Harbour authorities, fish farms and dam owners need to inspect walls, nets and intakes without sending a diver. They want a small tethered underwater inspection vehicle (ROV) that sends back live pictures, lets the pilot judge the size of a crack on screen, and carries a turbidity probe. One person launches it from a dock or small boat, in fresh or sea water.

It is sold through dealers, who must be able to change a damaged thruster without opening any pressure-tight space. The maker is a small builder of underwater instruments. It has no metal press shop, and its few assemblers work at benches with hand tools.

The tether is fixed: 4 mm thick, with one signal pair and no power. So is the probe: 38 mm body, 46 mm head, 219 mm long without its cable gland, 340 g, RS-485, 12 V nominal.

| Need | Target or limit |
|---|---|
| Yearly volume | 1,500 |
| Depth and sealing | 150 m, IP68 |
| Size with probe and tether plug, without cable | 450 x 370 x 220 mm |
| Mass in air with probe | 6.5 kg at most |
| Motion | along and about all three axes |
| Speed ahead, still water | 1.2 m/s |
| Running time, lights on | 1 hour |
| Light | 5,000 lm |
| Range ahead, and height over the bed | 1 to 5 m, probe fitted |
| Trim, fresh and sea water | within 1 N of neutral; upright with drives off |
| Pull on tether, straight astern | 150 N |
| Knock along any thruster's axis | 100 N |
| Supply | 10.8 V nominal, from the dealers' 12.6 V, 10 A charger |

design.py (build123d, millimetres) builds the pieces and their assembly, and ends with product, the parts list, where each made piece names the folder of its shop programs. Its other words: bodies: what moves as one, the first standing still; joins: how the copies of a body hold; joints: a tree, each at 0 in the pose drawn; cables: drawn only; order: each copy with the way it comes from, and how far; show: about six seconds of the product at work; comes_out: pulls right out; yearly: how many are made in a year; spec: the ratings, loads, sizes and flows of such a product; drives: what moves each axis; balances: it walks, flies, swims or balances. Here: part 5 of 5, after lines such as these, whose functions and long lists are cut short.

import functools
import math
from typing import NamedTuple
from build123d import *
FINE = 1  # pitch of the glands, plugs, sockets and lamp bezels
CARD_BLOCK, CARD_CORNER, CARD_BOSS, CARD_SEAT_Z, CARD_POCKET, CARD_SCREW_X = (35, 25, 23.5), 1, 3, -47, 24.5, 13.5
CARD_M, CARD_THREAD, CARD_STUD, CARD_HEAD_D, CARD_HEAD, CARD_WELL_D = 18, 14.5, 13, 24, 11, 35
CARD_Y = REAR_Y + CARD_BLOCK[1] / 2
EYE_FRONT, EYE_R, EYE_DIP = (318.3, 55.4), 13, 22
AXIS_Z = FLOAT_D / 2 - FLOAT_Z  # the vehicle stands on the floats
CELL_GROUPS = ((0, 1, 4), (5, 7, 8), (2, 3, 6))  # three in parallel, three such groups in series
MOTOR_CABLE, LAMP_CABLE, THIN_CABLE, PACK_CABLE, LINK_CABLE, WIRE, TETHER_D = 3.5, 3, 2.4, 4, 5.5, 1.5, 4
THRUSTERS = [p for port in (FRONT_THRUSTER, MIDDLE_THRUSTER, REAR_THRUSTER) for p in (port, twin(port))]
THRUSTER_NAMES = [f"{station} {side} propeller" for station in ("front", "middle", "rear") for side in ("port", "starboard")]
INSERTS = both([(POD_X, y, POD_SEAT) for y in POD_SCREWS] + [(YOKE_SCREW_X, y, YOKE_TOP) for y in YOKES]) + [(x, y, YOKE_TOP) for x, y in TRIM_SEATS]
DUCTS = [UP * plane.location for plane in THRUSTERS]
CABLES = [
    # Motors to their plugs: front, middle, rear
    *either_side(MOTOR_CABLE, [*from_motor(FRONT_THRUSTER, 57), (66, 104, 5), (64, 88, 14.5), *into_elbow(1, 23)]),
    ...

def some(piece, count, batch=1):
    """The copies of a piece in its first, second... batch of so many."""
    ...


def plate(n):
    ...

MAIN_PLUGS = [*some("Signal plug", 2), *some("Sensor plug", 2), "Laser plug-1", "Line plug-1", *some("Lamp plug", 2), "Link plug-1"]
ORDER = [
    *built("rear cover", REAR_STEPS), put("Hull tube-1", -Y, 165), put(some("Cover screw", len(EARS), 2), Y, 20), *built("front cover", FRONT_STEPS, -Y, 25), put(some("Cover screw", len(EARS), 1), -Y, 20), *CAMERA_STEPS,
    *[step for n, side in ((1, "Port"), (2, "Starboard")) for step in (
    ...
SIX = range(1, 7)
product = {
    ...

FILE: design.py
    # The bearings' outer rings have a transition fit, and the inner ones slide on the shaft between the plate's collar and the shim; a plug and its socket on a board are one piece
    "joins": [
        *[join for n in SIX for join in (
            [f"Rotor shaft-{n}", plate(n), "press"], [f"Rotor ring-{n}", plate(n), "glue"], [f"Magnet ring-{n}", f"Rotor ring-{n}", "glue"], [f"Stator-{n}", f"Motor base-{n}", "glue"],
            *[[ring, f"Motor base-{n}", "press"] for ring in some("Bearing outer ring", 2, n)], [f"Cone foam-{n}", f"Tail cone-{n}", "glue"], [f"Spinner foam-{n}", f"Spinner-{n}", "glue"],
            *[[part, f"Driver board-{n}", "solder"] for part in (f"Driver chip-{n}", f"Power plug-{n}", f"Phase plug-{n}")], [f"Driver heat sink-{n}", f"Driver chip-{n}", "glue"])],
        ["Wing-1", "Wing core-1", "overmould"],
        ["Upper bow foam-1", "Upper shell-1", "glue"], ["Lower bow foam-1", "Nose fairing-1", "glue"], ["Tail foam-1", "Lower shell-1", "glue"],
        *[[bush, sheet, "press"] for bush, sheet in zip(some("Cable bush", 2), ("Port bracket-1", "Starboard bracket-1"))],
        ["Stern bush-1", "Stern tube-1", "press"], ["Link bush-1", "Tray-1", "press"], ["Card bush-1", "Rear cover-1", "press"],
        ["Reed switch-1", "Socket-1", "glue"], ["Plug magnet-1", "Plug-1", "glue"], ["Compass-1", "Camera-1", "glue"],
        *[[insert, "Lower shell-1", "press"] for insert in some("Insert", len(INSERTS))],  # knurled and melted in
        *[[cell, holder, "glue"] for cell in some("Cell", 9) for holder in some("Cell holder", 2)],
        *[[f"Cell-{k + 1}", f"{'Terminal' if group is last else 'Bridge'} strip-{n}", "weld"] for n, last in ((1, CELL_GROUPS[0]), (2, CELL_GROUPS[2])) for group in CELL_GROUPS for k in group],
        *[[ring, cell, "glue"] for ring, cell in zip(some("Cell ring", 9), some("Cell", 9))],
        *[[f"Pack insulator-{n}", f"{strip} strip-{n}", "glue"] for n in (1, 2) for strip in ("Terminal", "Bridge")],
        *[[piece, "Main board-1", "solder"] for piece in (*MAIN_PLUGS, "Modem-1", "Video header-1")],
        *[[piece, "Power board-1", "solder"] for piece in ("Signal plug-3", "Power plug-7", "Pack plug-1")],
        ["Desiccant-1", "Protection board-1", "glue"], ["Card reader-1", "Card housing-1", "glue"], ["Leak probe-1", "Rear cover-1", "glue"], ["Forward sonar-1", "Sonar cap-1", "glue"],
        *[[f"Lamp {piece}-{n}", f"Lamp cup-{n}", "glue"] for piece in ("LED", "potting") for n in (1, 2)],
        *[[cap, f"Float tube-{n}", "glue"] for n in (1, 2) for cap in some("Float cap", 2, n)],
        *[["Turbidity probe-1", clamp, "clamp"] for clamp in some("Probe clamp", 2)],
    ],
    "joints": [{"name": name, "type": "hinge", "on": "hull", "moves": f"rotor {n}", "at": [round(v, 3) for v in place.position], "axis": [round(v, 5) for v in plane.z_dir]}
               for n, name, plane, place in zip(SIX, THRUSTER_NAMES, THRUSTERS, DUCTS)]
    + [{"name": "card plug", "type": "screw", "on": "hull", "moves": "card plug", "at": [0, CARD_Y, CARD_SEAT_Z + AXIS_Z], "axis": [0, 0, -1], "pitch": FINE, "range": [0, 360 * (CARD_STUD + 1) / FINE], "comes_out": True}],
    # 480 rpm/V is 0.02 N m/A: 5 A rated, 8 A peak. At 10.8 V a motor turns 4,500 rpm lightly loaded, and about 3,500 rpm at its peak torque:
    # about 21 N of thrust at rest and 15 N at 1.5 m/s, where the drag on the middle pair is 20 to 32 N
    "drives": [{"joint": name, "by": [f"Stator-{n}", f"Magnet ring-{n}"], "rated": 0.1, "peak": 0.16, "speed": 27000} for n, name in zip(SIX, THRUSTER_NAMES)],
    # In fresh water it floats level, with 0.3 N to spare; its foam gives up 0.25 N of that at 150 m. Its buoyancy acts 2 mm above its weight, so it rights itself with the drives off.
    # Shells, pods and floats vent at their crowns; one roll at launch spills the air from the screw wells and the wing.
    # A trim weight takes 0.16 N. The sea asks for 11 in the 16 places, 6 fore and 5 aft. Without the probe's rig, which hangs as a keel, 10 more go on, 8 of them on the fore yoke's inserts,
    # and keep the buoyancy 1.5 mm above the weight. It is sold with 21 weights, 8 trim screws and 19 spacers
    "balances": True,
    "cables": CABLES,
    "order": ORDER,
    "show": [
        {"light": True, "seconds": 0.6},
        {"move": {name: 720 * (1, -1)[k % 2] for k, name in enumerate(THRUSTER_NAMES) if "middle" not in name}, "seconds": 1.6},
        {"move": {name: 1080 * (1, -1)[k % 2] for k, name in enumerate(THRUSTER_NAMES) if "middle" in name}, "seconds": 1.8},
        {"move": dict(zip(THRUSTER_NAMES, (0, 0, 1800, -360, 1440, -1440))), "seconds": 2},
    ],
    "spec": {"grams": 5600, "volts": 10.8, "ip": 68,
             # Three times its weight on the tether's eye, and a knock on each kind of duct
             "loads": [{"on": "Wing-1", "newtons": 150, "way": [0, 1, 0], "at": [0, EYE_FRONT[0] + TETHER_D, EYE_FRONT[1] + AXIS_Z]},
                       *[{"on": f"Duct-{n}", "newtons": 100, "way": [round(v, 3) for v in THRUSTERS[n - 1].z_dir]} for n in (1, 3, 5)]]},
}
